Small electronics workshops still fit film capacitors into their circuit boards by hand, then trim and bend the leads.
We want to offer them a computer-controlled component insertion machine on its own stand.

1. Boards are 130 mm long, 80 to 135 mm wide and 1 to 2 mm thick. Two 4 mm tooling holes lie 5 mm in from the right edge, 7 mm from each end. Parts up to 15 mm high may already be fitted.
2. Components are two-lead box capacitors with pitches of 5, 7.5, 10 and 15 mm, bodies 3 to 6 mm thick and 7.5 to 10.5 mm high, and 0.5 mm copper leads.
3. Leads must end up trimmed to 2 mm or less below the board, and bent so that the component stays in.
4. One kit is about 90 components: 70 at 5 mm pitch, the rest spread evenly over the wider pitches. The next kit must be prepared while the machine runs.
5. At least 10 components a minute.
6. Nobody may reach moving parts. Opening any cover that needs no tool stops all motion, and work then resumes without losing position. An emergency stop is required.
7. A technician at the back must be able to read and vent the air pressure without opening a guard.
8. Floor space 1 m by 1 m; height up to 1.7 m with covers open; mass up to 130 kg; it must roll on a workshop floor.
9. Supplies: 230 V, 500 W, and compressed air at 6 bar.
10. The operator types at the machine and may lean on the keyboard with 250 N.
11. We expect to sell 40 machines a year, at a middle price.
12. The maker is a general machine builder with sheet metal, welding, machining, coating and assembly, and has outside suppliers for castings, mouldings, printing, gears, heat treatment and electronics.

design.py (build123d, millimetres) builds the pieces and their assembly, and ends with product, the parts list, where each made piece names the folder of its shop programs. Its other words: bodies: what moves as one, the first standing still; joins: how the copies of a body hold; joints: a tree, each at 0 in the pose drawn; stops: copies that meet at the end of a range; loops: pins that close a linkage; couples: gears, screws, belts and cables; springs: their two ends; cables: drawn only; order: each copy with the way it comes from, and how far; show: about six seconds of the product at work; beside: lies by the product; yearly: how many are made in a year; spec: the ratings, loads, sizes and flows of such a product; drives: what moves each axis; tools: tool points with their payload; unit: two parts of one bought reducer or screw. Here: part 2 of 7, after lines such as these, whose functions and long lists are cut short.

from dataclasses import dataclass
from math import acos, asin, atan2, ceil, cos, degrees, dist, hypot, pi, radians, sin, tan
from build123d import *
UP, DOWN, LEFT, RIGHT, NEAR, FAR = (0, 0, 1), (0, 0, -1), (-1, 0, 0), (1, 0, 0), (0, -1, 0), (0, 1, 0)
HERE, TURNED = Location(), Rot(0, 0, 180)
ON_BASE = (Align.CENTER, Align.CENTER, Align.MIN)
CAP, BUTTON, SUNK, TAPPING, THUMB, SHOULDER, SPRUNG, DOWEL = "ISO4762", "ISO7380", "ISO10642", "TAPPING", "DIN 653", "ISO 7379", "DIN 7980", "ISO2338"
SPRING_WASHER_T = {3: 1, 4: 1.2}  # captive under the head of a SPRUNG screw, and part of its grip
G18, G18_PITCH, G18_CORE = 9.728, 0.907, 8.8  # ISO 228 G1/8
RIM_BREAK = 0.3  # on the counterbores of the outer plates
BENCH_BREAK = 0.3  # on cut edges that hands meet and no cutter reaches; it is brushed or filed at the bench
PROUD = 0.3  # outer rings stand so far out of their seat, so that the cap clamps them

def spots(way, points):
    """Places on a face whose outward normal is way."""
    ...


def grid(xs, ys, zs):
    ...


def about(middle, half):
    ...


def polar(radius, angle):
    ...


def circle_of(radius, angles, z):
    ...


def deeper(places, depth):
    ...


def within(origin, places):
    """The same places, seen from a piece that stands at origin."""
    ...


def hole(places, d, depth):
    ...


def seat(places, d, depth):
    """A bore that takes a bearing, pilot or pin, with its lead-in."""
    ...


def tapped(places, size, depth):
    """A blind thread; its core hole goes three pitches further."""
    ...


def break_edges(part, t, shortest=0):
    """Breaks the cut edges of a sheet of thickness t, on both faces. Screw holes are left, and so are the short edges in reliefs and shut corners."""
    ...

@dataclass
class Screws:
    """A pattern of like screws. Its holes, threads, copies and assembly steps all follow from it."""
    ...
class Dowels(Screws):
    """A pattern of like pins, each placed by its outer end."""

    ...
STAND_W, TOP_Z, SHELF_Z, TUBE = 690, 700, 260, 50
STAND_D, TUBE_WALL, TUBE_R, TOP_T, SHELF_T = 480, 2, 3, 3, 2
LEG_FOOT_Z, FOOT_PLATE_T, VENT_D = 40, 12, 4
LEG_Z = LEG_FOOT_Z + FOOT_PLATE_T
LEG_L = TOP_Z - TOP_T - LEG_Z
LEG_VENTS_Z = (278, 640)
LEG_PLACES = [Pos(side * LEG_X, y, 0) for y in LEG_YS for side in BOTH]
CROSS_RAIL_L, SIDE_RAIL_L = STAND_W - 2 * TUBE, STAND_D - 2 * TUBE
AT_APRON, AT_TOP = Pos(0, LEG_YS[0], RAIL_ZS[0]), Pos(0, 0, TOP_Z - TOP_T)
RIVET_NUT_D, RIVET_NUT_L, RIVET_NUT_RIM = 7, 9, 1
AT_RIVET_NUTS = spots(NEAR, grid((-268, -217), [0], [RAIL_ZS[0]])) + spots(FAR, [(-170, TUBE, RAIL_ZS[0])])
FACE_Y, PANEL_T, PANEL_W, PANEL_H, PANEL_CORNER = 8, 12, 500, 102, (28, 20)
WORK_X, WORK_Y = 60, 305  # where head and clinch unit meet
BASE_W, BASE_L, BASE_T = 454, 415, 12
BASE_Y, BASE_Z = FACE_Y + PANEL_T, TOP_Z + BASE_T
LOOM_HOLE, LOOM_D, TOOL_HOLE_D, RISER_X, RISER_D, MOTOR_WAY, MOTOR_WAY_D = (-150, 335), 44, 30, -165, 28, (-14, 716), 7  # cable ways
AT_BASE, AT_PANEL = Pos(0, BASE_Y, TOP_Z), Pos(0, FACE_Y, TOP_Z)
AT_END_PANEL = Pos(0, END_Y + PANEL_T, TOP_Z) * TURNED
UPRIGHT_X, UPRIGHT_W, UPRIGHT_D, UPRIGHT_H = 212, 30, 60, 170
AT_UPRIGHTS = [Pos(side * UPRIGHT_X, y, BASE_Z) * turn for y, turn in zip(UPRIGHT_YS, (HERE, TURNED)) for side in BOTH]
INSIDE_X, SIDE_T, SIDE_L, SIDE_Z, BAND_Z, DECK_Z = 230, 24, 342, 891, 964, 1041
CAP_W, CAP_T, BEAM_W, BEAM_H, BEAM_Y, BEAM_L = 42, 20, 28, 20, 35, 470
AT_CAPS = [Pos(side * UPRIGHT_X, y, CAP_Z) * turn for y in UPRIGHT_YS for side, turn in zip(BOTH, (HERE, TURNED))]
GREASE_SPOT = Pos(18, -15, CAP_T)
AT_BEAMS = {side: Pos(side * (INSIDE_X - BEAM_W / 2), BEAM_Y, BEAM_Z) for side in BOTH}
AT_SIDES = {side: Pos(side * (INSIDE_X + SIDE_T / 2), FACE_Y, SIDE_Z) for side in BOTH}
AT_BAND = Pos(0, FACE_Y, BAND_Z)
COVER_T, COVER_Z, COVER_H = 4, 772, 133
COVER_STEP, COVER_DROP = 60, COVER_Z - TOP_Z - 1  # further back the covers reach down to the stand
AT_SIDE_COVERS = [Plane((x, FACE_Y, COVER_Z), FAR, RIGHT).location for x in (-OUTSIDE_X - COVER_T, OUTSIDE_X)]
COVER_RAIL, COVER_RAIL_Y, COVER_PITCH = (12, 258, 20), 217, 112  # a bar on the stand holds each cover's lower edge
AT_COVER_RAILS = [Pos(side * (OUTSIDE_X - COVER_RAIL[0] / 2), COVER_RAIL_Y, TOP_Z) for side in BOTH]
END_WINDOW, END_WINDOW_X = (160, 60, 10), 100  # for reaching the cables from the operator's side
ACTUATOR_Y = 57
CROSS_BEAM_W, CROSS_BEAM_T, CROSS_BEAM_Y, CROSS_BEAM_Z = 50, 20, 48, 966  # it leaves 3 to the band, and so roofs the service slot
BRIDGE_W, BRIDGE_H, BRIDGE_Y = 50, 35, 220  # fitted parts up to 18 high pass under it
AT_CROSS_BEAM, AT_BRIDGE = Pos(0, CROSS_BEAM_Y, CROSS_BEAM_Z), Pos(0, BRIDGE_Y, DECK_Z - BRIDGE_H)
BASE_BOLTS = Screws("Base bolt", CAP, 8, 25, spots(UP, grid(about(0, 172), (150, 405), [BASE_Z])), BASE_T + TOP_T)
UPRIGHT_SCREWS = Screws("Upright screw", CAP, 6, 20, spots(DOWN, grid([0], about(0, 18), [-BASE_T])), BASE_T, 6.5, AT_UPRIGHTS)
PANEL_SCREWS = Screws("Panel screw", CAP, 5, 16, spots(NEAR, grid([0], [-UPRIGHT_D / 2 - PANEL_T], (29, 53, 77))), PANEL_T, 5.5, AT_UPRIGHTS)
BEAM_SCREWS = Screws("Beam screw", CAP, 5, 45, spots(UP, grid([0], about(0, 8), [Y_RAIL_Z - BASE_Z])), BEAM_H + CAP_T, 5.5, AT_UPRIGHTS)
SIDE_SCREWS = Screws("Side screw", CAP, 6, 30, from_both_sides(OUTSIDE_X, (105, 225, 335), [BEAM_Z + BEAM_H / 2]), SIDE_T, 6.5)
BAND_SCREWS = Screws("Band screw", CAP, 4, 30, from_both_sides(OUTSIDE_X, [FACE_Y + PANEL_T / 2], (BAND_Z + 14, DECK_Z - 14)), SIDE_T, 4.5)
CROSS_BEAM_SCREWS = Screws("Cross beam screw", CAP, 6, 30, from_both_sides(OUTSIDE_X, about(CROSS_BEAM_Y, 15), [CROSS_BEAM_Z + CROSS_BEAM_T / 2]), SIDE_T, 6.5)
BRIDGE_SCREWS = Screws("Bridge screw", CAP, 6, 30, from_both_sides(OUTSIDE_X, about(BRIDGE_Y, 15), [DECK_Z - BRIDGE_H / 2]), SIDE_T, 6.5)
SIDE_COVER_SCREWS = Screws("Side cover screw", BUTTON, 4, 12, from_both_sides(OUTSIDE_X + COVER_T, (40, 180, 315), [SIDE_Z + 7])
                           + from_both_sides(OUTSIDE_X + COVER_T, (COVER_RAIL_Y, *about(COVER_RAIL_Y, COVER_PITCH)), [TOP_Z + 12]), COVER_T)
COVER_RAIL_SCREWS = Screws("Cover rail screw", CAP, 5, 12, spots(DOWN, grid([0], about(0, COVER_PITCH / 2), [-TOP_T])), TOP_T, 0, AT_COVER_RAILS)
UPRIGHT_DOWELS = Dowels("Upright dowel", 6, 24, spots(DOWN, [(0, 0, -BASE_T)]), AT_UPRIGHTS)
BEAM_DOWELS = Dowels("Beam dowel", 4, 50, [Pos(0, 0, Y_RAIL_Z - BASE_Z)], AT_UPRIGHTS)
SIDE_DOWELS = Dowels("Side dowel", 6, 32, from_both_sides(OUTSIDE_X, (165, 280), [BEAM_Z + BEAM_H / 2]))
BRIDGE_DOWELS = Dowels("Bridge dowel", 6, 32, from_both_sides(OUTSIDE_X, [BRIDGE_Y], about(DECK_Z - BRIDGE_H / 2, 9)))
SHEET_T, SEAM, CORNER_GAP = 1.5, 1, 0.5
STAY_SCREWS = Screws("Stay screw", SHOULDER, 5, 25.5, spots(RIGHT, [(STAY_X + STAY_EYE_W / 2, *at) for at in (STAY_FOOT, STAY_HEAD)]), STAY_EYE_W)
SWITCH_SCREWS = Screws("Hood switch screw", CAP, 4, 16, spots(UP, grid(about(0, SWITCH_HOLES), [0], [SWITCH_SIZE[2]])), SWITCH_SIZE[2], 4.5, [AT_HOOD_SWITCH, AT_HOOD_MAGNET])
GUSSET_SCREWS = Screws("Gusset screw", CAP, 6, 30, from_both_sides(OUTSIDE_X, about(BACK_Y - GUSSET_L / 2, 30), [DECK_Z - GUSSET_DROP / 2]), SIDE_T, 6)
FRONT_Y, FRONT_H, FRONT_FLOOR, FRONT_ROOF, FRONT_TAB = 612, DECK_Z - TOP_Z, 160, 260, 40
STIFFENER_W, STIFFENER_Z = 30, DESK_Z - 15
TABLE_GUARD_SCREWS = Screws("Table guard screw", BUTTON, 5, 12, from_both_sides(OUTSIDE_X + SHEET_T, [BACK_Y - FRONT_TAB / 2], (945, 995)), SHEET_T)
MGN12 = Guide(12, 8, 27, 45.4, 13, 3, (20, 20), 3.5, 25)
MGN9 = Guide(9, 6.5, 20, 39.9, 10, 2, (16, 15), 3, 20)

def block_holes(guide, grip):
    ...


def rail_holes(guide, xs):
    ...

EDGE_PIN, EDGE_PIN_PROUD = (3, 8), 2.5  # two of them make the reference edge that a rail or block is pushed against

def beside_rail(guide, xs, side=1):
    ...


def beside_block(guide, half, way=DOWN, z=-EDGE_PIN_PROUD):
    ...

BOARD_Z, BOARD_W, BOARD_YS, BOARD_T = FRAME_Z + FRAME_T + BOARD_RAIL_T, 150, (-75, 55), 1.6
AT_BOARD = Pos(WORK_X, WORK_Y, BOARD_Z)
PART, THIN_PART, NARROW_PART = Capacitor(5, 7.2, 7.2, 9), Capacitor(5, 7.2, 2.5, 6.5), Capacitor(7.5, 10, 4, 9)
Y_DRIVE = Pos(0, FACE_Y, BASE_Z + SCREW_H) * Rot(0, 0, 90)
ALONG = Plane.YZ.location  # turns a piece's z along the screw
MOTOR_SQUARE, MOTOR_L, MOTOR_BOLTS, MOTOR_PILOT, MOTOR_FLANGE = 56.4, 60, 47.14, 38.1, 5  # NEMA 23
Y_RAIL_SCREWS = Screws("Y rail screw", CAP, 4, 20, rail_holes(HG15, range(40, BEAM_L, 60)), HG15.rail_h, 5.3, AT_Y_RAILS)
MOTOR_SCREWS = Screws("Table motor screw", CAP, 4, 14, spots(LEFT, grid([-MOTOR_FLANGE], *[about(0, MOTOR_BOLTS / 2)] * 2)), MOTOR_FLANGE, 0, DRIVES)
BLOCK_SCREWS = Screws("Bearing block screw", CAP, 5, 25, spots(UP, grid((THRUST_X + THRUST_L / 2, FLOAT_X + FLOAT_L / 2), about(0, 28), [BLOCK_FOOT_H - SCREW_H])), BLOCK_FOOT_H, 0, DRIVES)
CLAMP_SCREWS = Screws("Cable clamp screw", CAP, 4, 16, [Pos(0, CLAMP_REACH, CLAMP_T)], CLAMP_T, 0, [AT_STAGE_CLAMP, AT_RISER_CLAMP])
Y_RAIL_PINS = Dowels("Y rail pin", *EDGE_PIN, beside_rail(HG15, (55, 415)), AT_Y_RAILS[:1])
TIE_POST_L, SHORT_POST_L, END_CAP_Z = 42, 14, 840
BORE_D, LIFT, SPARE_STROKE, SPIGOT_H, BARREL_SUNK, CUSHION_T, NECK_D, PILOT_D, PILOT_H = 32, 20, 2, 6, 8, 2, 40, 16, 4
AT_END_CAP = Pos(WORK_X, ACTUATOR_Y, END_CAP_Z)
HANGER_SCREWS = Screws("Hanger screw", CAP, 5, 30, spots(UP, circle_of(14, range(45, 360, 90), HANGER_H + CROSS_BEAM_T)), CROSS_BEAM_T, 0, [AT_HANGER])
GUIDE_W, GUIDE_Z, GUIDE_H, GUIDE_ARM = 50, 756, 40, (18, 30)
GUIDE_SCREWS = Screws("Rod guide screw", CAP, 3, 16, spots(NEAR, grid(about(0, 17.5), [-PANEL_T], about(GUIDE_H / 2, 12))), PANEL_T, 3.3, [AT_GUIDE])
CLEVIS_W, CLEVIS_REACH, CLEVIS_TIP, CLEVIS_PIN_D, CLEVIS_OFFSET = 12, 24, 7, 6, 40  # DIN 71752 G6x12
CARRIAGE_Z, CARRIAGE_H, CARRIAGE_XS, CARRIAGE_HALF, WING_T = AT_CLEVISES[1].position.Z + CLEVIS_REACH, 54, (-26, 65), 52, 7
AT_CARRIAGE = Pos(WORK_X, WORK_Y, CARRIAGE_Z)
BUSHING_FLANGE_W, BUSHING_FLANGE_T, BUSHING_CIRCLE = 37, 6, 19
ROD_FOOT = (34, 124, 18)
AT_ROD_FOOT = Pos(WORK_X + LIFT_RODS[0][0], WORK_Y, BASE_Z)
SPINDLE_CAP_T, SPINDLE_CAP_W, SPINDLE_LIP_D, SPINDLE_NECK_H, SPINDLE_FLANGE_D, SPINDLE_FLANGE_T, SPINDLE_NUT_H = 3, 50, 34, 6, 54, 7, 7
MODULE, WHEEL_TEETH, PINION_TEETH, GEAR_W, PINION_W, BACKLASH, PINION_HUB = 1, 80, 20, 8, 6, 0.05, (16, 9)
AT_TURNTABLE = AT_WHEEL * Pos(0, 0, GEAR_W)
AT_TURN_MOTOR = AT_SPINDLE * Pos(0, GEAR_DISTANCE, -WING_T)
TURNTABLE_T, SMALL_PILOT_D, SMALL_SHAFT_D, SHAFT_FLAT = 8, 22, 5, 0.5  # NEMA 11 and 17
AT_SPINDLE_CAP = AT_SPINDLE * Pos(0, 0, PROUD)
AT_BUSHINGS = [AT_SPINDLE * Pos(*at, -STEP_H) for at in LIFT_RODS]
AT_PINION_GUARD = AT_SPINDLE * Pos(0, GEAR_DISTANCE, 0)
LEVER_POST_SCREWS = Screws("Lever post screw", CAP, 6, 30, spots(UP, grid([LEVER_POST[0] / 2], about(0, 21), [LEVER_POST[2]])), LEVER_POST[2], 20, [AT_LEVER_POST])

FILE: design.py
ROD_FOOT_SCREWS = Screws("Rod foot screw", CAP, 6, 20, spots(UP, grid([0], (-50, 0, 50), [ROD_FOOT[2]])), ROD_FOOT[2], 6.5, [AT_ROD_FOOT])
ROD_FOOT_DOWELS = Dowels("Rod foot dowel", 6, 28, spots(UP, grid([-11], about(0, 44), [ROD_FOOT[2]])), [AT_ROD_FOOT])
BUSHING_SCREWS = Screws("Bushing screw", CAP, 4, 10, spots(UP, circle_of(BUSHING_CIRCLE, range(45, 360, 90), BUSHING_FLANGE_T)), BUSHING_FLANGE_T, 4.1, AT_BUSHINGS)
PINION_GUARD_SCREWS = Screws("Pinion guard screw", CAP, 3, 8, spots(UP, grid(about(0, 20), [0], [3])), 3, 0, [AT_PINION_GUARD])
CLEVIS_SCREW = Screws("Clevis screw", CAP, 6, 55, [Pos(0, -CLEVIS_OFFSET, CARRIAGE_H)], CARRIAGE_H, 8, [AT_CARRIAGE])
SPINDLE_CAP_SCREWS = Screws("Spindle cap screw", BUTTON, 3, 10, spots(UP, grid(*[about(0, 19)] * 2, [SPINDLE_CAP_T])), SPINDLE_CAP_T + PROUD, 0, [AT_SPINDLE_CAP])
TURN_MOTOR_SCREWS = Screws("Turn motor screw", CAP, 3, 8, spots(UP, grid(*[about(0, 15.5)] * 2, [WING_T])), WING_T, 3, [AT_TURN_MOTOR], 4.5)
TURNTABLE_SCREWS = Screws("Turntable screw", CAP, 4, 18, spots(UP, circle_of(21, range(45, 360, 90), TURNTABLE_T)), TURNTABLE_T + GEAR_W, 4.5, [AT_TURNTABLE])

# ---------------------------------------------------------------- Cutters
# In a cutter's frame the origin lies on the inner cutter's flat top, over the pivot, and x points away from the other cutter.
# The lead hole lies LEAD_Y toward the lip, where the crown falls away: so the lip can be a stout wedge and still pass under the board.
SPANS, SPAN_OVERRUN, LEAD_LENGTHS, LEAD_LENGTH, LEAD_Y = (5, 22.43), 0.3, (0.51, 2.29), 1.5, -3.1
AT_TOOL = Pos(WORK_X, WORK_Y, BOARD_Z - LEAD_LENGTH - LIFT)
CUTTERS = [AT_TOOL * TURNED * Pos(0, -LEAD_Y, 0), AT_TOOL * Pos(SPANS[0], -LEAD_Y, 0)]  # fixed, moving
PIVOT_DROP, EDGE_R, EDGE_GAP, EDGE_OPEN = 9, 9.3, 0.05, 26.5
LIP = ((0, 0.3), (14, 1.25), (30, 3), (60, 3))  # degrees behind the edge, and thickness there
# The lead is cut after 13 degrees, with the lip 0.4 above the flat, and clinched after 20, with it 0.95 above.
# So the controller clinches only where the lead is left longer than its diameter plus 0.95; a shorter one is just cut.
SWEEP = 20
INNER_T, INNER_W, INNER_L, SCRAP_SLOT, SCRAP_WALL, DIE_LAND, DIE_HOLE = 4, 24, 44, 4, 1, 2.5, 1.6
OUTER_T, PIN_D, HUB_R, ROCKER_L, ROCKER_ANGLE, EYE_R = 6, 4, 5.5, 21, -10, 4.5
PIVOT_L, PIVOT_TIGHT, PIVOT_PLAY = 12, 0.02, 0.03
SLIDE_X, SLIDE_T, PAD_TOP, PAD_PEAK, CUTTER_DOWEL_D = INNER_T / 2 + OUTER_T + 0.2, 6, -24, -16.5, 2.5
CUTTER_HOLES_Y = about(0, 8)
CUTTER_DOWELS = spots(LEFT, grid([-INNER_T / 2], CUTTER_HOLES_Y, [-39]))
GEARMOTOR_D, GEARMOTOR_L, GEARMOTOR_PILOT, GEARMOTOR_SHAFT, GEARMOTOR_Y, SWEEP_MOTOR_Z, HEIGHT_MOTOR_Z = 22, 44, 10, (4, 16), 22, -52, -80
THROW, ECCENTRIC_D, COLLAR_D, COLLAR_L, JOURNAL_L, CRANK_OPEN, LINK_T, LINK_SHOULDER_L, CRANK_BEARING_W = 4, 15, 18, 6, 4, 60, 3.5, 4, 3
STAND_X, STAND_T, STAND_YS, STAND_ZS, STAND_FOOT = SLIDE_X + SLIDE_T + MGN9.height, 6, (-18, 46), (-115.5, -40.5), 40
GUIDE_Y, SPAN_SCREW = -4, (34, -100)
AT_CUTTER_PIVOT = Pos(0, 0, -PIVOT_DROP)
AT_OUTER_CUTTER = AT_CUTTER_PIVOT * Pos(INNER_T / 2 + OUTER_T + 0.1, 0, 0) * Plane((0, 0, 0), NEAR, LEFT).location
ROCKER_PIN = (polar(ROCKER_L, ROCKER_ANGLE)[0], polar(ROCKER_L, ROCKER_ANGLE)[1] - PIVOT_DROP)
CRANK_PIN = (GEARMOTOR_Y + polar(THROW, CRANK_OPEN)[0], SWEEP_MOTOR_Z + polar(THROW, CRANK_OPEN)[1])
LINK_L = dist(ROCKER_PIN, CRANK_PIN)
AT_LINK = Plane((INNER_T / 2 - 0.1 - LINK_T, *CRANK_PIN), (0, ROCKER_PIN[0] - CRANK_PIN[0], ROCKER_PIN[1] - CRANK_PIN[1]), RIGHT).location
AT_SWEEP_MOTOR = Plane((SLIDE_X + SLIDE_T, GEARMOTOR_Y, SWEEP_MOTOR_Z), FAR, LEFT).location
AT_HEIGHT_MOTOR = Plane((STAND_X + STAND_T, GEARMOTOR_Y, HEIGHT_MOTOR_Z), FAR, LEFT).location
AT_SWEEP_SHAFT, AT_HEIGHT_SHAFT = AT_SWEEP_MOTOR * Rot(0, 0, -CRANK_OPEN), AT_HEIGHT_MOTOR
AT_ECCENTRICS = [AT_SWEEP_SHAFT * Pos(THROW, 0, SLIDE_T + 0.2), AT_HEIGHT_SHAFT * Pos(THROW, 0, STAND_T + MGN9.height - COLLAR_L - 0.2)]
ECCENTRIC_SET = spots(RIGHT, [(COLLAR_D / 2, 0, COLLAR_L / 2)])[0]
HEIGHT_RAIL_L, SPAN_RAIL_L = 55, 70
AT_HEIGHT_BLOCK = Plane((STAND_X, GUIDE_Y, -70), UP, LEFT).location
AT_HEIGHT_RAIL = AT_HEIGHT_BLOCK * Pos(-HEIGHT_RAIL_L / 2, 0, 0)
AT_STAND_FOOT = Pos(48, GUIDE_Y, STAND_ZS[0] - MGN12.height)
AT_SPAN_BLOCK, AT_PEDESTAL = CUTTERS[1] * AT_STAND_FOOT, CUTTERS[0] * AT_STAND_FOOT
AT_SPAN_RAIL = AT_SPAN_BLOCK * Pos(-26, 0, 0)
SPAN_STOPS = [AT_SPAN_BLOCK * Pos(x, 10.5, 0) for x in about((SPANS[1] - SPANS[0]) / 2, (MGN12.block_l + PIN_D + SPANS[1] - SPANS[0]) / 2 + SPAN_OVERRUN)]
SPAN_BRACKET_T, SPAN_BRACKET_W, SPAN_LEAD, SPAN_NUT_D = 8, 32, 2, 8
AT_SPAN_MOTOR = CUTTERS[1] * Pos(-7, *SPAN_SCREW) * ALONG
SPAN_MOTOR_H = SPAN_SCREW[1] - AT_STAND_FOOT.position.Z
AT_SPAN_NUT = CUTTERS[1] * Pos(STAND_X, *SPAN_SCREW) * ALONG
ON_TURNTABLE = AT_TURNTABLE * Pos(0, 0, TURNTABLE_T)
# Two spring plungers on posts bear on the board at the top of the lift, with 6 N each, so that a bowed board keeps its distance from the lips.
# Their pins give way to a clinched lead or to a rail, under which their bodies pass with 1 to spare. The controller refuses only a site at which the cutters would meet a rail.
PLUNGER_D, PLUNGER_L, PLUNGER_OUT, PLUNGER_STROKE, PLUNGER_PIN_D = 5, 30, 18, 5, 2.4
BOARD_POST_D, BOARD_POST_SPIGOT, BOARD_POST_L = 7, 5, round(BOARD_Z - LIFT - PLUNGER_STROKE - PLUNGER_OUT - ON_TURNTABLE.position.Z)
AT_BOARD_POSTS = [ON_TURNTABLE * Pos(x, y, 0) for x, y in ((-6, 19), (10, -21.5))]
AT_PLUNGERS = [at * Pos(0, 0, BOARD_POST_L + PLUNGER_OUT) for at in AT_BOARD_POSTS]
# Offcuts fall through a closed slot and a spout into a funnel, and by a hose through the spindle into a bin on the shelf.
SPOUT_BORE, SPOUT_END, SPOUT_FOOT_Z = (4, 4.4), -97, -50
FUNNEL_XS, FUNNEL_HALF, FUNNEL_ZS, FUNNEL_WALL, FUNNEL_NECK_D, FUNNEL_NECK_L, HOSE_D = (-7, 28.4), 6.5, (4, 30), 1, 7.4, 12, 9
BIN_SIZE, AT_BIN = (90, 90, 120), Pos(WORK_X, 342, SHELF_Z)

INNER_CUTTER_SCREWS = Screws("Inner cutter screw", CAP, 3, 16, spots(RIGHT, grid([SLIDE_X + SLIDE_T], CUTTER_HOLES_Y, [-30])), SLIDE_X + SLIDE_T - INNER_T / 2, 0, CUTTERS)
SPOUT_SCREWS = Screws("Spout screw", CAP, 3, 8, spots(LEFT, grid([SLIDE_X - 3], about(LEAD_Y, 7), [SPOUT_FOOT_Z])), 3, 0, CUTTERS)
LINK_SCREWS = Screws("Link screw", SHOULDER, 3, 9, spots(LEFT, [(INNER_T / 2 + 0.1 - LINK_SHOULDER_L, *ROCKER_PIN)]), LINK_SHOULDER_L, 0, CUTTERS)
GEARMOTOR_CIRCLE = circle_of(8.5, (60, 180, 300), SLIDE_T)
SWEEP_MOTOR_SCREWS = Screws("Sweep motor screw", CAP, 2, 6, spots(UP, GEARMOTOR_CIRCLE), SLIDE_T, 3, [unit * AT_SWEEP_MOTOR for unit in CUTTERS], 4)
HEIGHT_MOTOR_SCREWS = Screws("Height motor screw", CAP, 2, 6, spots(UP, GEARMOTOR_CIRCLE), STAND_T, 3, [unit * AT_HEIGHT_MOTOR for unit in CUTTERS], 4)
HEIGHT_RAIL_SCREWS = Screws("Height rail screw", CAP, 3, 8, rail_holes(MGN9, (7.5, 47.5)), MGN9.rail_h, 3.5, [unit * AT_HEIGHT_RAIL for unit in CUTTERS])
SLIDE_SCREWS = Screws("Slide screw", CAP, 3, 6, block_holes(MGN9, SLIDE_T), SLIDE_T, 2.5, [unit * AT_HEIGHT_BLOCK for unit in CUTTERS], MGN9.deep)
FIXED_STAND_SCREWS = Screws("Fixed stand screw", CAP, 3, 25, block_holes(MGN12, STAND_T), STAND_T + MGN12.height, 0, [AT_PEDESTAL])
MOVING_STAND_SCREWS = Screws("Moving stand screw", SPRUNG, 3, 10, block_holes(MGN12, STAND_T + SPRING_WASHER_T[3]), STAND_T + SPRING_WASHER_T[3], 0, [AT_SPAN_BLOCK], MGN12.deep)
SPAN_RAIL_SCREWS = Screws("Span rail screw", CAP, 3, 10, rail_holes(MGN12, (10, 35, 60)), MGN12.rail_h, 4.5, [AT_SPAN_RAIL])
SPAN_MOTOR_SCREWS = Screws("Span motor screw", CAP, 2.5, 8, spots(UP, grid(*[about(0, 11.5)] * 2, [SPAN_BRACKET_T])), SPAN_BRACKET_T, 2.5, [AT_SPAN_MOTOR], 3)
SPAN_BRACKET_SCREWS = Screws("Span bracket screw", CAP, 3, 12, spots(NEAR, grid(about(0, 7), [-SPAN_MOTOR_H - TURNTABLE_T], [SPAN_BRACKET_T / 2])), TURNTABLE_T, 3.3, [AT_SPAN_MOTOR])
SPAN_NUT_SCREWS = Screws("Span nut screw", CAP, 3, 8, spots(DOWN, grid(about(0, 8), [0], [-3])), 3, 0, [AT_SPAN_NUT])
FUNNEL_SCREWS = Screws("Funnel screw", CAP, 3, 10, spots(UP, grid((18, 27), [-27], [3])), 3, 0, [ON_TURNTABLE])
HEIGHT_RAIL_PINS = Dowels("Height rail pin", *EDGE_PIN, beside_rail(MGN9, (3, HEIGHT_RAIL_L - 3)), [unit * AT_HEIGHT_RAIL for unit in CUTTERS])
SLIDE_PINS = Dowels("Slide pin", *EDGE_PIN, beside_block(MGN9, 13), [unit * AT_HEIGHT_BLOCK for unit in CUTTERS])
SPAN_RAIL_PINS = Dowels("Span rail pin", *EDGE_PIN, beside_rail(MGN12, (10, 60), -1), [AT_SPAN_RAIL])
MOVING_STAND_PINS = Dowels("Moving stand pin", *EDGE_PIN, beside_block(MGN12, 10), [AT_SPAN_BLOCK])
FIXED_STAND_DOWELS = Dowels("Fixed stand dowel", EDGE_PIN[0], 24, beside_block(MGN12, 10, UP, STAND_T), [AT_PEDESTAL])

# ---------------------------------------------------------------- Insertion head
RAM_STROKE, RAM_T, RAM_XS, RAM_REACH, RAM_H, RAM_Z = 25, 6, (-22, 48), 60, 50, 1100
HEAD_PLATE_T, HEAD_PLATE_XS, HEAD_PLATE_H, RAM_RAIL_L, RAM_RAIL_X = 12, (-24, 56), 97, 95, 16
AT_HEAD_PLATE = Pos(WORK_X, BRIDGE_Y + BRIDGE_W / 2, DECK_Z - BRIDGE_H)
AT_RAM_RAIL = AT_HEAD_PLATE * Plane((RAM_RAIL_X, HEAD_PLATE_T, 1), UP, FAR).location
AT_RAM_BLOCK = AT_RAM_RAIL * Pos(65, 0, 0)
RAM_Y = BRIDGE_Y + BRIDGE_W / 2 + HEAD_PLATE_T + MGN12.height
AT_RAM = Plane((WORK_X + sum(RAM_XS) / 2, RAM_Y, RAM_Z), LEFT, DOWN).location
RAM_MOUNT_T, RAM_MOUNT_W, RAM_MOUNT_L, RAM_CYLINDER_REACH, RAM_ROD_D = 8, 34, 82, 47, 8
RAM_CYLINDER_STROKE, RAM_CYLINDER_L, RAM_PORT_ZS = 30, 58, (8, 50)
# The stroke ends 5 short of the cylinder's, where the head of a screw in the ram lands on a hardened bush. It sets the depth, by 0.8 a turn, and a nut locks it.
RAM_STOP_Y, STOP_BUSH_D, STOP_BUSH_L, STOP_COLLAR = 73, 10, 10, (13, 3)  # DIN 172
AT_RAM_MOUNT = AT_HEAD_PLATE * Pos(38, 0, HEAD_PLATE_H)
AT_RAM_CYLINDER = AT_RAM_MOUNT * Pos(0, RAM_CYLINDER_REACH, RAM_MOUNT_T)
RAM_ROD_OUT = AT_RAM_CYLINDER.position.Z - RAM_Z
AT_STOP_BUSH = AT_RAM_MOUNT * Pos(0, RAM_STOP_Y, RAM_MOUNT_T)
AT_HEAD_MOTOR = Plane((WORK_X, WORK_Y, RAM_Z), RIGHT, DOWN).location
# The head motor is a rotary module: its own bearing takes the ram's thrust, and a slip ring feeds the gripper through its flange, so that no cable turns.
HEAD_SQUARE, HEAD_L, HEAD_PILOT_D, HEAD_FLANGE_D, HEAD_FLANGE_L, SLIP_RING_L = 40, 62, 32, 30, 7, 24
HUB_D, HUB_H, HUB_PILOT, HUB_WAY_D, HUB_WAY_X = 34, 7, (5, 2), 4.5, 5.5
# The gripper is a servo axis: it opens only 0.9 a side beyond the part, and jaws that close past the part's thickness tell of an empty lane.
GRIPPER_W, GRIPPER_H, JAW_W, JAW_L, JAW_T, JAW_STROKE, JAW_SPARE, JAW_RELEASE = 16.4, 42, 13, 7, 3.5, 3.5, 0.5, 0.9
AT_HUB = Pos(WORK_X, WORK_Y, RAM_Z - HEAD_FLANGE_L - HUB_H)
AT_GRIPPER = AT_HUB * Pos(0, 0, -GRIPPER_H)
AT_JAWS = [AT_GRIPPER, AT_GRIPPER * TURNED]
# Each finger is a thin blade that lies on the side of the body, between the first lead and the second, with a lip under it; so any pitch is held alike.
# A part needs 2 free beside it, over 6 of its length, and nothing beyond its ends.
FINGER_T, FINGER_HEAD_T, BLADE_XS, TIP_XS, TIP_L, FINGER_LIP = 1, 3, (-0.5, 5.5), (0.75, 4.25), 6.5, (0.7, 1)  # the lip's reach and thickness
FINGER_Y, FINGER_HOLE_Z = THIN_PART.width / 2, -3.75
JAW_YS = (FINGER_Y + FINGER_HEAD_T, FINGER_Y + FINGER_HEAD_T + JAW_T)
# With the ram down, the leads stand in the board and the dies, and the lips 2.4 above the board. The jaws then open, and the sprung pusher seats the part
# and holds it with 10 to 19 N while it is clinched. Its travel suits parts 6.5 to 12 high, in the cassette and on boards 0.8 to 2.36 thick.
# A lead that has missed shows as a sweep without cutting current, and stops the cycle.
SEATING, PUSHER_TRAVEL, STEM_XS, STEM_L = 3.4, (-5, 11), (12, 19), 38
TOE_W, PUSHER_ARM_XS, PUSHER_ARM_W, PUSHER_ARM_ZS = 2, (9, 22.5), 6, (8, 11.5)  # the toe passes between the fingers, and the arm over neighbours up to 7.5 taller
AT_HELD_PART = AT_BOARD * Pos(0, 0, BOARD_T + SEATING + RAM_STROKE)
AT_PUSHER = AT_HELD_PART * Pos(0, 0, THIN_PART.height)
PUSHER_SPRING = {"wire": 0.6, "outer": 5.6, "active_coils": 18, "free_length": 38, "fitted_length": 25}
AT_PUSHER_SPRINGS = [AT_PUSHER * Pos(x, 0, PUSHER_ARM_ZS[1]) for x in STEM_XS]
STEM_GUIDE = (15, 19, STEM_L + PUSHER_TRAVEL[0] - PUSHER_SPRING["fitted_length"])
STEM_SLOT_L = 4.5  # the first stem guides the pusher; the second only keeps it from turning, in a slot short enough to seat its spring
AT_STEM_GUIDE = AT_PUSHER * Pos(GRIPPER_W / 2, 0, PUSHER_ARM_ZS[1] + PUSHER_SPRING["fitted_length"])
PINION_SET = spots(RIGHT, [(PINION_HUB[0] / 2, 0, -PINION_HUB[1] / 2)])[0]

HEAD_PLATE_SCREWS = Screws("Head plate screw", CAP, 6, 20, spots(FAR, grid((-14, 44), [HEAD_PLATE_T], about(BRIDGE_H / 2, 8.5))), HEAD_PLATE_T, 6.5, [AT_HEAD_PLATE])
RAM_RAIL_SCREWS = Screws("Ram rail screw", CAP, 3, 10, rail_holes(MGN12, (12.5, 37.5, 62.5, 87.5)), MGN12.rail_h, 4.5, [AT_RAM_RAIL])
RAM_SCREWS = Screws("Ram screw", CAP, 3, 6, block_holes(MGN12, RAM_T), RAM_T, 3, [AT_RAM_BLOCK], MGN12.deep)
RAM_MOUNT_SCREWS = Screws("Ram mount screw", CAP, 4, 16, spots(UP, grid(about(0, 10), [HEAD_PLATE_T / 2], [RAM_MOUNT_T])), RAM_MOUNT_T, 0, [AT_RAM_MOUNT])
RAM_CYLINDER_SCREWS = Screws("Ram cylinder screw", CAP, 4, 10, spots(DOWN, grid(*[about(0, 10)] * 2, [-RAM_MOUNT_T])), RAM_MOUNT_T, 4.5, [AT_RAM_CYLINDER])
RAM_ROD_SCREW = Screws("Ram rod screw", CAP, 4, 12, spots(DOWN, [(0, 0, -RAM_ROD_OUT - RAM_T)]), RAM_T, 0, [AT_RAM_CYLINDER])
RAM_STOP_SCREW = Screws("Ram stop screw", CAP, 5, 55, [Pos(0, 0, STOP_COLLAR[1] + RAM_STROKE)], STOP_COLLAR[1] + RAM_STROKE + RAM_ROD_OUT, 0, [AT_STOP_BUSH])
HEAD_MOTOR_SCREWS = Screws("Head motor screw", CAP, 3, 8, spots(UP, grid(*[about(0, 15.5)] * 2, [RAM_T])), RAM_T, 3, [AT_HEAD_MOTOR])
HUB_SCREWS = Screws("Hub screw", CAP, 3, 8, spots(UP, grid([0], about(0, 8.5), [HUB_H])), HUB_H, 3.3, [AT_HUB])
FLANGE_SCREWS = Screws("Head flange screw", CAP, 3, 8, spots(DOWN, grid(about(0, 12), [0], [0])), HUB_H, 3.3, [AT_HUB])
FINGER_SCREWS = Screws("Finger screw", CAP, 2.5, 6, spots(FAR, [(0, JAW_YS[1], FINGER_HOLE_Z)]), JAW_T, 0, AT_JAWS)
FINGER_DOWELS = Dowels("Finger dowel", 2, 6, spots(FAR, grid(about(0, 4), [JAW_YS[1]], [FINGER_HOLE_Z])), AT_JAWS)
STEM_GUIDE_SCREWS = Screws("Stem guide screw", CAP, 2.5, 16, spots(RIGHT, grid([STEM_GUIDE[0]], about(0, 5.5), [STEM_GUIDE[2] / 2])), STEM_GUIDE[0], 3, [AT_STEM_GUIDE])
PUSHER_STEMS = Screws("Pusher stem", SHOULDER, 3, STEM_L + PUSHER_ARM_ZS[1] - PUSHER_ARM_ZS[0], [Pos(0, 0, STEM_L)], STEM_L, 0, AT_PUSHER_SPRINGS)
HEAD_PLATE_DOWELS = Dowels("Head plate dowel", 6, 20, spots(FAR, grid(about(15, 18), [HEAD_PLATE_T], [BRIDGE_H / 2])), [AT_HEAD_PLATE])
RAM_RAIL_PINS = Dowels("Ram rail pin", *EDGE_PIN, beside_rail(MGN12, (25, 75)), [AT_RAM_RAIL])
RAM_PINS = Dowels("Ram pin", *EDGE_PIN, beside_block(MGN12, 14.5), [AT_RAM_BLOCK])

# ---------------------------------------------------------------- Air supply
MANIFOLD_L, MANIFOLD_D, MANIFOLD_H, GALLERY_Y, GALLERY_D, PORT_DEPTH = 87, 28, 18, 18, 7, 7
AT_MANIFOLD = Pos(-117, 4, TOP_Z + PANEL_H)
INLET_PORT, OUTLET_PORT = (spots(way, [(x, GALLERY_Y, MANIFOLD_H / 2)])[0] for way, x in ((LEFT, 0), (RIGHT, MANIFOLD_L)))
BLEED_PORT, GAUGE_PORT = Pos(19, GALLERY_Y, MANIFOLD_H), Plane((37, MANIFOLD_D, MANIFOLD_H / 2), UP, FAR).location
AT_GAUGE = AT_MANIFOLD * GAUGE_PORT * Pos(17, 0, 20) * Rot(0, 90, 0)
AT_SILENCER = Plane((43, FACE_Y, 744), LEFT, NEAR).location
AT_EXHAUST = spots(FAR, [AT_SILENCER.position + (0, PANEL_T, 0)])[0]
AT_VALVES = Pos(-125, 215, BASE_Z)
# Both regulators hang outside the table guard, where their gauges are read and the filter's bowl has the whole height of the stand under it
REGULATOR_Z, REGULATOR_XS, REGULATOR_ZS, REGULATOR_PORT_XS, TUBE_WAY_D = 780, (25, -25), (14, 54), (52, 0, -52), 14  # ports: supply, 0.5 MPa, 0.2 MPa
AT_REGULATOR = Plane((180, FRONT_Y, REGULATOR_Z), LEFT, FAR).location
AT_REGULATOR_GAUGES = [AT_REGULATOR * Pos(x, 0, REGULATOR_ZS[1]) for x in REGULATOR_XS]
AT_WALL_WAYS = [AT_REGULATOR * spot for spot in spots(DOWN, grid(REGULATOR_PORT_XS, [0], [-SHEET_T]))]
MANIFOLD_SCREWS = Screws("Manifold screw", CAP, 4, 22, spots(UP, grid((29, 70), [9], [MANIFOLD_H])), MANIFOLD_H, 4.5, [AT_MANIFOLD])
REGULATOR_SCREWS = Screws("Regulator screw", BUTTON, 5, 10, spots(DOWN, grid(about(0, 48), [STIFFENER_Z - REGULATOR_Z], [-2 * SHEET_T])), 2 * SHEET_T, 0, [AT_REGULATOR])
VALVE_SCREWS = Screws("Valve screw", CAP, 4, 16, spots(UP, grid(about(0, 44), [0], [6])), 6, 0, [AT_VALVES])

# ---------------------------------------------------------------- Inner guard
# The service slot is open, and holds the shut-off valve, the gauge, the bleed valve and the lift cylinder, whose rod runs in a sleeve. Two clear panes behind them, a floor under them and a strip beside each upright
# shut it off from the table, its screw and its coupling. All are fixed by screws, and leave no gap over 4.5.
PANE_T, PANE_GAP, PANE_Y = 4, 2, CROSS_BEAM_Y + CROSS_BEAM_W / 2
PANE_NOTCHES = (34, 27, 7, 14)  # half widths at the cylinder's plates, tie posts, short posts and neck
FLOOR_T, FLOOR_RIM, FLOOR_Z, RIM_SCREW_Z = 3, 36, GUIDE_Z + GUIDE_ARM[1], AT_MANIFOLD.position.Z + MANIFOLD_H / 2
STRIP_Y, STRIP_REACH = PANE_Y + PANE_T + FLOOR_T, 44
FLOOR_WAYS, SUPPLY_WAY_X, RISER_WAY_D = [(-54, 58), (-42, 40), (15, 36), (122, 58)], -20, RISER_D + 4
AT_PANES, AT_FLOOR = Pos(0, PANE_Y, FLOOR_Z), Pos(0, 0, FLOOR_Z)
AT_FLOOR_WAYS = [*(Pos(*at, FLOOR_Z + FLOOR_T) for at in FLOOR_WAYS), *spots(FAR, [(SUPPLY_WAY_X, STRIP_Y, RIM_SCREW_Z)])]
AT_RISER_WAY = Pos(RISER_X, CROSS_BEAM_Y, FLOOR_Z + FLOOR_T)
AT_STRIPS = [Plane((-UPRIGHT_X, STRIP_Y, BASE_Z), LEFT, FAR).location, Plane((UPRIGHT_X, STRIP_Y + FLOOR_T, BASE_Z), RIGHT, NEAR).location]
PANE_TOP_SCREWS = Screws("Pane top screw", SUNK, 4, 12, spots(FAR, grid((-200, -90, 20, 100, 200), [PANE_Y + PANE_T], [CROSS_BEAM_Z + CROSS_BEAM_T / 2])), PANE_T)
PANE_SCREWS = Screws("Pane screw", BUTTON, 4, 12, spots(NEAR, grid((-145, 10, 110), [PANE_Y], [RIM_SCREW_Z])), PANE_T + FLOOR_T)
PANE_END_SCREWS = Screws("Pane end screw", BUTTON, 4, 16, spots(NEAR, grid(about(0, UPRIGHT_X - STRIP_REACH + 8), [PANE_Y], [RIM_SCREW_Z])), PANE_T + 2 * FLOOR_T)
STRIP_SCREWS = Screws("Guard strip screw", BUTTON, 5, 12, spots(FAR, grid([0], [UPRIGHT_D / 2 + FLOOR_T], (30, 140))), FLOOR_T, 0, AT_UPRIGHTS[:2])
ROD_SLEEVE_D, ROD_SLEEVE_L = (13.5, 15.5), END_CAP_Z - FLOOR_Z - FLOOR_T - 1  # bore and outside; the floor slides in under it
AT_ROD_SLEEVE = Plane(AT_END_CAP.position, (*polar(1, 150), 0), DOWN).location  # turned so that its screws miss the cap's port
ROD_SLEEVE_SCREWS = Screws("Rod sleeve screw", CAP, 3, 8, spots(UP, grid(about(0, 14), [0], [3])), 3, 0, [AT_ROD_SLEEVE])

# ---------------------------------------------------------------- Controller
CASE_L, CASE_H, CASE_COVER_L, BEZEL_L = 368, 340, 350, 24
CASE_D, CASE_T, CASE_LIP, FRONT_LIP, BEZEL_WALL = 190, 1.2, 25, 40, 2.5
CASE = Pos(-118, 100, SHELF_Z)
AT_TRAY = CASE * Plane((0, CASE_D, 0), RIGHT, NEAR).location
AT_FRONT = CASE * Plane((CASE_L, 0, 0), NEAR, LEFT).location
AT_CASE_COVER = CASE * Plane((0, 0, 0), LEFT, FAR).location
AT_BEZEL = CASE * Plane((CASE_L, 0, 0), FAR, RIGHT).location
FOAM_W, FOAM_T, SPINE_W, SPINE_T = 55, 25, 10, 20
WALL_Y = CASE_D - CASE_T


def on_wall(x, z):
    """A unit on the far wall of the case: its z points into the case."""
    return CASE * Plane((x, WALL_Y, z), RIGHT, NEAR).location


AT_SUPPLY_48, AT_SUPPLY_24, AT_DIN_RAIL = on_wall(116, 75), on_wall(276, 106), on_wall(269, 262)
AT_SAFETY_RELAY, *AT_CONTACTORS = (AT_DIN_RAIL * Pos(x, 0, 0) for x in (-46, -11.5, 34.5))
DIN_RAIL_L, DIN_RAIL_W, DIN_RAIL_H, DIN_RAIL_T = 116, 35, 7.5, 1  # EN 60715 TH35
*AT_STEPPER_DRIVES, AT_SERVO_DRIVE = (on_wall(x, 262) for x in range(40, 196, 31))
DRIVE_W, DRIVE_H, STEPPER_DRIVE_D, SERVO_DRIVE_D, SUPPLY_D, RELAY_D, CONTACTOR_D, TERMINAL_H, COMPUTER_XS = 27, 116, 69, 80, 30, 110, 75, 9, (-26, 7)
AT_COMPUTER = CASE * Pos(CASE_L - 12, 2 * CASE_T, 162)
IO_L, IO_W, IO_T, IO_STANDOFF, IO_HOLES, IO_HOLE_D = 130, 100, 1.6, 8, grid((-60, 0, 60), about(0, 45), [0]), 3.2
IO_CHANNEL_XS, IO_TERMINAL_Y, IO_SUPPLY_X, IO_HEADER_X = (*range(-49, 0, 13), *range(10, 50, 13)), 43, -58, 58  # inputs along -y, outputs along +y
AT_IO_BOARDS = [CASE * Pos(x, 80, IO_STANDOFF) for x in (112, 252)]
AT_INLET, AT_FAN, AT_ENTRY = (CASE * Plane((0, y, z), NEAR, LEFT).location for y, z in ((62, 55), (72, 280), (95, 170)))
INLET_HOLE, FAN_HOLE_D, ENTRY_HOLE = (28, 48), 57, (80, 60)
SOCKET_T, PLUG_FLANGE_T, PLUG_L = 8, 4, 30
AT_LOOM_PLUG = AT_ENTRY * Pos(0, 0, SOCKET_T)


def behind_wall(xs, ys, washer=0):
    return spots(DOWN, grid(xs, ys, [-CASE_T - washer]))


MOTOR_SUPPLY_SCREWS = Screws("Motor supply screw", SPRUNG, 4, 5, behind_wall(about(0, 75), about(0, 25), SPRING_WASHER_T[4]), CASE_T + SPRING_WASHER_T[4], 0, [AT_SUPPLY_48], 3.5)
CONTROL_SUPPLY_SCREWS = Screws("Control supply screw", SPRUNG, 3, 5, behind_wall([0], about(0, 88), SPRING_WASHER_T[3]), CASE_T + SPRING_WASHER_T[3], 0, [AT_SUPPLY_24], 3.5)
DRIVE_SCREWS = Screws("Drive screw", BUTTON, 4, 6, behind_wall([0], about(0, 50)), CASE_T, 0, [*AT_STEPPER_DRIVES, AT_SERVO_DRIVE])
DIN_RAIL_SCREWS = Screws("DIN rail screw", BUTTON, 4, 8, behind_wall(about(0, 30), [0]), CASE_T + DIN_RAIL_T, 0, [AT_DIN_RAIL])
COMPUTER_HOLE_PITCH = 119
COMPUTER_SCREWS = Screws("Computer screw", BUTTON, 4, 8, spots(NEAR, grid([0], [-CASE_T], (-COMPUTER_HOLE_PITCH, 0, COMPUTER_HOLE_PITCH))), CASE_T, 0, [AT_COMPUTER])
SPARE_HOLES = spots(NEAR, grid([0], [-CASE_T], about(0, COMPUTER_HOLE_PITCH / 2)))
IO_SCREWS = Screws("Board screw", CAP, 3, 6, spots(UP, [(x, y, IO_T) for x, y, _ in IO_HOLES]), IO_T, 0, AT_IO_BOARDS)
FAN_SCREWS = Screws("Fan screw", BUTTON, 4, 8, spots(UP, grid(*[about(0, 25)] * 2, [0])), CASE_T, 0, [AT_FAN])
ENTRY_SCREWS = Screws("Entry screw", BUTTON, 3, 12, spots(UP, grid([0], about(0, 38), [SOCKET_T])), SOCKET_T, 0, [AT_ENTRY])
LOOM_PLUG_SCREWS = Screws("Loom plug screw", CAP, 3, 10, spots(UP, grid(about(0, 43.5), [0], [PLUG_FLANGE_T])), PLUG_FLANGE_T, 0, [AT_LOOM_PLUG], SOCKET_T)
INLET_SCREWS = Screws("Inlet screw", BUTTON, 3, 8, spots(UP, grid(about(0, 20), [0], [3])), 3, 0, [AT_INLET])
FRONT_SCREWS = Screws("Front screw", BUTTON, 3, 5, spots(FAR, grid([CASE_L - 20], [CASE_D], (40, 300))) + spots(UP, grid([CASE_L - 20], (50, 150), [CASE_H])), CASE_T, 0, [CASE])
BEZEL_SCREWS = Screws("Bezel screw", TAPPING, 3.5, 9.5, spots(DOWN, grid((18, CASE_D - 18), (14, CASE_H - 18), [-CASE_T])), CASE_T, 0, [AT_BEZEL])
CASE_COVER_SCREWS = Screws("Case cover screw", BUTTON, 3, 5, spots(UP, grid((40, 300), [15], [CASE_H + CASE_T])) + spots(LEFT, grid([-CASE_T], [15], (40, 300))), CASE_T, 0, [CASE])
AT_CLINCH_NUTS = [place * Rot(180, 0, 0) for screws in (ENTRY_SCREWS, INLET_SCREWS, CASE_COVER_SCREWS, FRONT_SCREWS) for place in deeper(screws.faces(), screws.grip + CASE_T)]
AT_COVER_STUD, AT_FRONT_STUD = CASE * spots(FAR, [(88, 0, 100)])[0], CASE * spots(LEFT, [(CASE_L, 170, 60)])[0]  # earth
TOOTHED_WASHER_T, STUD_L = 0.8, 10
EARTH_BAR, EARTH_WAYS = (64, 9, 7), range(-20, 21, 8)  # one terminal for each protective conductor
AT_EARTH_BAR = CASE * Plane((CASE_T + TOOTHED_WASHER_T, 120, 40), FAR, RIGHT).location
CASE_EARTH = Screws("Case earth screw", BUTTON, 4, 8, spots(DOWN, grid(about(0, 27), [0], [-CASE_T - TOOTHED_WASHER_T])), CASE_T + TOOTHED_WASHER_T, 0, [AT_EARTH_BAR], EARTH_BAR[2])
SETTING_POST_D, SETTING_POST_H = 18, 62  # they stand loose

AT_SETTING_POSTS = [Pos(x, y, TOP_Z) for x, y in ((267, 20), (285, 38))]
SETTING_SCREWS = Screws("Setting screw", THUMB, 6, 12, [Pos(0, 0, SETTING_POST_H)], 0, 0, AT_SETTING_POSTS)

SCREW_SETS = [value for value in list(globals().values()) if isinstance(value, Screws)]


# ================================================================ Stand
def tube(plane, length):
    with BuildSketch(plane, mode=Mode.PRIVATE) as section:
        RectangleRounded(TUBE, TUBE, TUBE_R)
        RectangleRounded(TUBE - 2 * TUBE_WALL, TUBE - 2 * TUBE_WALL, TUBE_R - TUBE_WALL, mode=Mode.SUBTRACT)
    extrude(section.sketch, length)


LEG_VENTS = spots(NEAR, [(0, -TUBE / 2, z - LEG_Z) for z in LEG_VENTS_Z])
RAIL_VENT = spots(DOWN, [(0, 0, -TUBE / 2)])


def make_leg():
    with BuildPart() as part:
        tube(Plane.XY, LEG_L)
        hole(LEG_VENTS, VENT_D, TUBE_WALL)
    return part.part


def stand_rail(length):
    tube(Plane.YZ.offset(-length / 2), length)
    hole(RAIL_VENT, VENT_D, TUBE_WALL)


def make_cross_rail():
    with BuildPart() as part:
        stand_rail(CROSS_RAIL_L)
    return part.part


def make_apron_rail():
    with BuildPart() as part:
        stand_rail(CROSS_RAIL_L)
        hole(within(AT_APRON, AT_RIVET_NUTS), RIVET_NUT_D, TUBE_WALL)
    return part.part


def make_side_rail():
    with BuildPart() as part:
        stand_rail(SIDE_RAIL_L)
    return part.part


def make_foot_plate():
    with BuildPart() as part:
        with BuildSketch():
            RectangleRounded(TUBE, TUBE, TUBE_R)
            Circle(12 / 2, mode=Mode.SUBTRACT)  # M12
        extrude(amount=FOOT_PLATE_T)
    return part.part


def make_stand_top(broken=True):
    with BuildPart() as part:
        with BuildSketch():
            with Locations((0, STAND_D / 2)):
                RectangleRounded(STAND_W, STAND_D, TUBE_R)
            with Locations(LOOM_HOLE, (WORK_X, WORK_Y)):
                Circle(LOOM_D / 2 + 6, mode=Mode.SUBTRACT)
        extrude(amount=TOP_T)
        BASE_BOLTS.clear(AT_TOP)
        COVER_RAIL_SCREWS.clear(AT_TOP)
        if broken:
            break_edges(part, TOP_T)
    return part.part


def make_shelf(broken=True):
    with BuildPart() as part:
        with BuildSketch():
            with Locations((0, STAND_D / 2)):
                Rectangle(STAND_W, STAND_D)
            with Locations(*LEG_PLACES):
                Rectangle(TUBE + 1, TUBE + 1, mode=Mode.SUBTRACT)
        extrude(amount=SHELF_T)
        if broken:
            break_edges(part, SHELF_T)
    return part.part


# ================================================================ Frame
def make_base_plate():
    with BuildPart() as part:
        with BuildSketch():
            with Locations((0, BASE_L / 2)):
                Rectangle(BASE_W, BASE_L)
        extrude(amount=BASE_T)
        seat(within(AT_BASE, [Pos(*LOOM_HOLE, BASE_Z)]), LOOM_D, BASE_T)
        seat(within(AT_BASE, [Pos(WORK_X, WORK_Y, BASE_Z)]), TOOL_HOLE_D, BASE_T)
        hole(within(AT_BASE, [Pos(WORK_X, ACTUATOR_Y, BASE_Z)]), 6, BASE_T)  # M6, the lift's stop
        for screws in (BASE_BOLTS, UPRIGHT_SCREWS):
            screws.clear(AT_BASE)
        for screws in (BLOCK_SCREWS, LEVER_POST_SCREWS, ROD_FOOT_SCREWS, VALVE_SCREWS):
            screws.tap(AT_BASE, BASE_T)
        for dowels in (UPRIGHT_DOWELS, ROD_FOOT_DOWELS):
            dowels.ream(AT_BASE)
    return part.part


def panel_blank():
    half, (cut_x, cut_z) = PANEL_W / 2, PANEL_CORNER
    right = [(half, 0), (half, PANEL_H - cut_z), (half - cut_x, PANEL_H)]
    with BuildSketch(Plane.XZ, mode=Mode.PRIVATE) as outline:
        Polygon(*right, *[(-x, z) for x, z in reversed(right)], align=None)
        fillet(outline.vertices(), 1)
    extrude(outline.sketch, PANEL_T, dir=FAR)


def make_lower_panel():
    with BuildPart() as part:
        panel_blank()
        seat(within(AT_PANEL, [Y_DRIVE * spots(LEFT, [(0, 0, 0)])[0]]), MOTOR_PILOT, PANEL_T)
        hole(within(AT_PANEL, [AT_SILENCER]), G18, PANEL_T)
        hole(within(AT_PANEL, spots(NEAR, [(MOTOR_WAY[0], FACE_Y, MOTOR_WAY[1])])), MOTOR_WAY_D, PANEL_T)
        PANEL_SCREWS.clear(AT_PANEL, RIM_BREAK)
        GUIDE_SCREWS.clear(AT_PANEL, RIM_BREAK)
        MOTOR_SCREWS.tap(AT_PANEL, PANEL_T)
        MANIFOLD_SCREWS.tap(AT_PANEL)
    return part.part


def make_end_panel():
    with BuildPart() as part:
        panel_blank()
        with BuildSketch(Plane.XZ):
            with Locations(*[(x, PANEL_H / 2) for x in about(0, END_WINDOW_X)]):
                RectangleRounded(*END_WINDOW)
        extrude(amount=-PANEL_T, mode=Mode.SUBTRACT)
        PANEL_SCREWS.clear(AT_END_PANEL)
    return part.part


def make_upright():
    with BuildPart() as part:
        with BuildSketch():
            Rectangle(UPRIGHT_W, UPRIGHT_D)
        extrude(amount=UPRIGHT_H)
        for screws in (UPRIGHT_SCREWS, PANEL_SCREWS, BEAM_SCREWS, STRIP_SCREWS):
            screws.tap(AT_UPRIGHTS[0])
        for dowels in (UPRIGHT_DOWELS, BEAM_DOWELS):
            dowels.ream(AT_UPRIGHTS[0])
    return part.part


def make_upright_cap():
    with BuildPart() as part:
        with BuildSketch():
            with Locations((UPRIGHT_X - INSIDE_X + CAP_W / 2, 0)):
                Rectangle(CAP_W, UPRIGHT_D)
        extrude(amount=CAP_T)
        BEAM_SCREWS.clear(AT_CAPS[0])
        BEAM_DOWELS.ream(AT_CAPS[0])
        tapped([GREASE_SPOT], 6, 8)
    return part.part


def rail_beam(side):
    with BuildPart() as part:
        with BuildSketch():
            Rectangle(BEAM_W, BEAM_L, align=(Align.CENTER, Align.MIN))
        extrude(amount=BEAM_H)
        BEAM_SCREWS.clear(AT_BEAMS[side])
        Y_RAIL_SCREWS.tap(AT_BEAMS[side])
        SIDE_SCREWS.tap(AT_BEAMS[side])
        BEAM_DOWELS.ream(AT_BEAMS[side])
        SIDE_DOWELS.hole_and_slot(AT_BEAMS[side])
        Y_RAIL_PINS.ream(AT_BEAMS[side], BEAM_H)
    return part.part


def make_left_beam():
    return rail_beam(-1)


def make_right_beam():
    return rail_beam(1)


def side_plate(side):
    with BuildPart() as part:
        with BuildSketch(Plane.YZ):
            Rectangle(SIDE_L, DECK_Z - SIDE_Z, align=Align.MIN)
        extrude(amount=SIDE_T / 2, both=True)
        chamfer(part.edges().filter_by(Axis.X), BENCH_BREAK)
        for screws in (SIDE_SCREWS, BAND_SCREWS, CROSS_BEAM_SCREWS, BRIDGE_SCREWS, GUSSET_SCREWS):
            screws.clear(AT_SIDES[side], RIM_BREAK)
        for screws in (SIDE_COVER_SCREWS, SWITCH_SCREWS, STAY_SCREWS, TABLE_GUARD_SCREWS):
            screws.tap(AT_SIDES[side])
        SIDE_DOWELS.ream(AT_SIDES[side])
        BRIDGE_DOWELS.hole_and_slot(AT_SIDES[side])
    return part.part


def make_left_side_plate():
    return side_plate(-1)


def make_right_side_plate():
    return side_plate(1)


def make_band():
    with BuildPart() as part:
        with BuildSketch():
            Rectangle(2 * INSIDE_X, PANEL_T, align=(Align.CENTER, Align.MIN))
        extrude(amount=DECK_Z - BAND_Z)
        BAND_SCREWS.tap(AT_BAND)
    return part.part


def make_cross_beam():
    with BuildPart() as part:
        with BuildSketch():
            Rectangle(2 * INSIDE_X, CROSS_BEAM_W)
        extrude(amount=CROSS_BEAM_T)
        seat(spots(DOWN, [(WORK_X, ACTUATOR_Y - CROSS_BEAM_Y, 0)]), PILOT_D, CROSS_BEAM_T)
        seat(spots(DOWN, [(RISER_X, 0, 0)]), RISER_D, CROSS_BEAM_T)
        HANGER_SCREWS.clear(AT_CROSS_BEAM)
        CROSS_BEAM_SCREWS.tap(AT_CROSS_BEAM)
        PANE_TOP_SCREWS.tap(AT_CROSS_BEAM)
    return part.part


def make_bridge():
    with BuildPart() as part:
        with BuildSketch():
            Rectangle(2 * INSIDE_X, BRIDGE_W)
        extrude(amount=BRIDGE_H)
        BRIDGE_SCREWS.tap(AT_BRIDGE)
        HEAD_PLATE_SCREWS.tap(AT_BRIDGE)
        CLAMP_SCREWS.tap(AT_BRIDGE)
        BRIDGE_DOWELS.ream(AT_BRIDGE)
        HEAD_PLATE_DOWELS.ream(AT_BRIDGE)
    return part.part


def make_side_cover():
    with BuildPart() as part:
        with BuildSketch() as outline:
            Polygon((0, 0), (COVER_STEP, 0), (COVER_STEP, -COVER_DROP), (SIDE_L, -COVER_DROP), (SIDE_L, COVER_H), (0, COVER_H), align=None)
            fillet(outline.vertices(), 5)
        extrude(amount=COVER_T)
        SIDE_COVER_SCREWS.clear(AT_SIDE_COVERS[0])
    return part.part


def make_cover_rail():
    with BuildPart() as part:
        Box(*COVER_RAIL, align=ON_BASE)
        COVER_RAIL_SCREWS.tap(AT_COVER_RAILS[0])
        SIDE_COVER_SCREWS.tap(AT_COVER_RAILS[0], COVER_T + COVER_RAIL[0])
    return part.part


# ================================================================ Inner guard
def stairs(start, steps):
    """The corners of a stepped edge of a pane. Each step is an x, and the height to which the edge runs there."""
    zs = [start, *(z for _, z in steps)]
    return [(x, z - FLOOR_Z) for k, (x, _) in enumerate(steps) for z in zs[k:k + 2]]
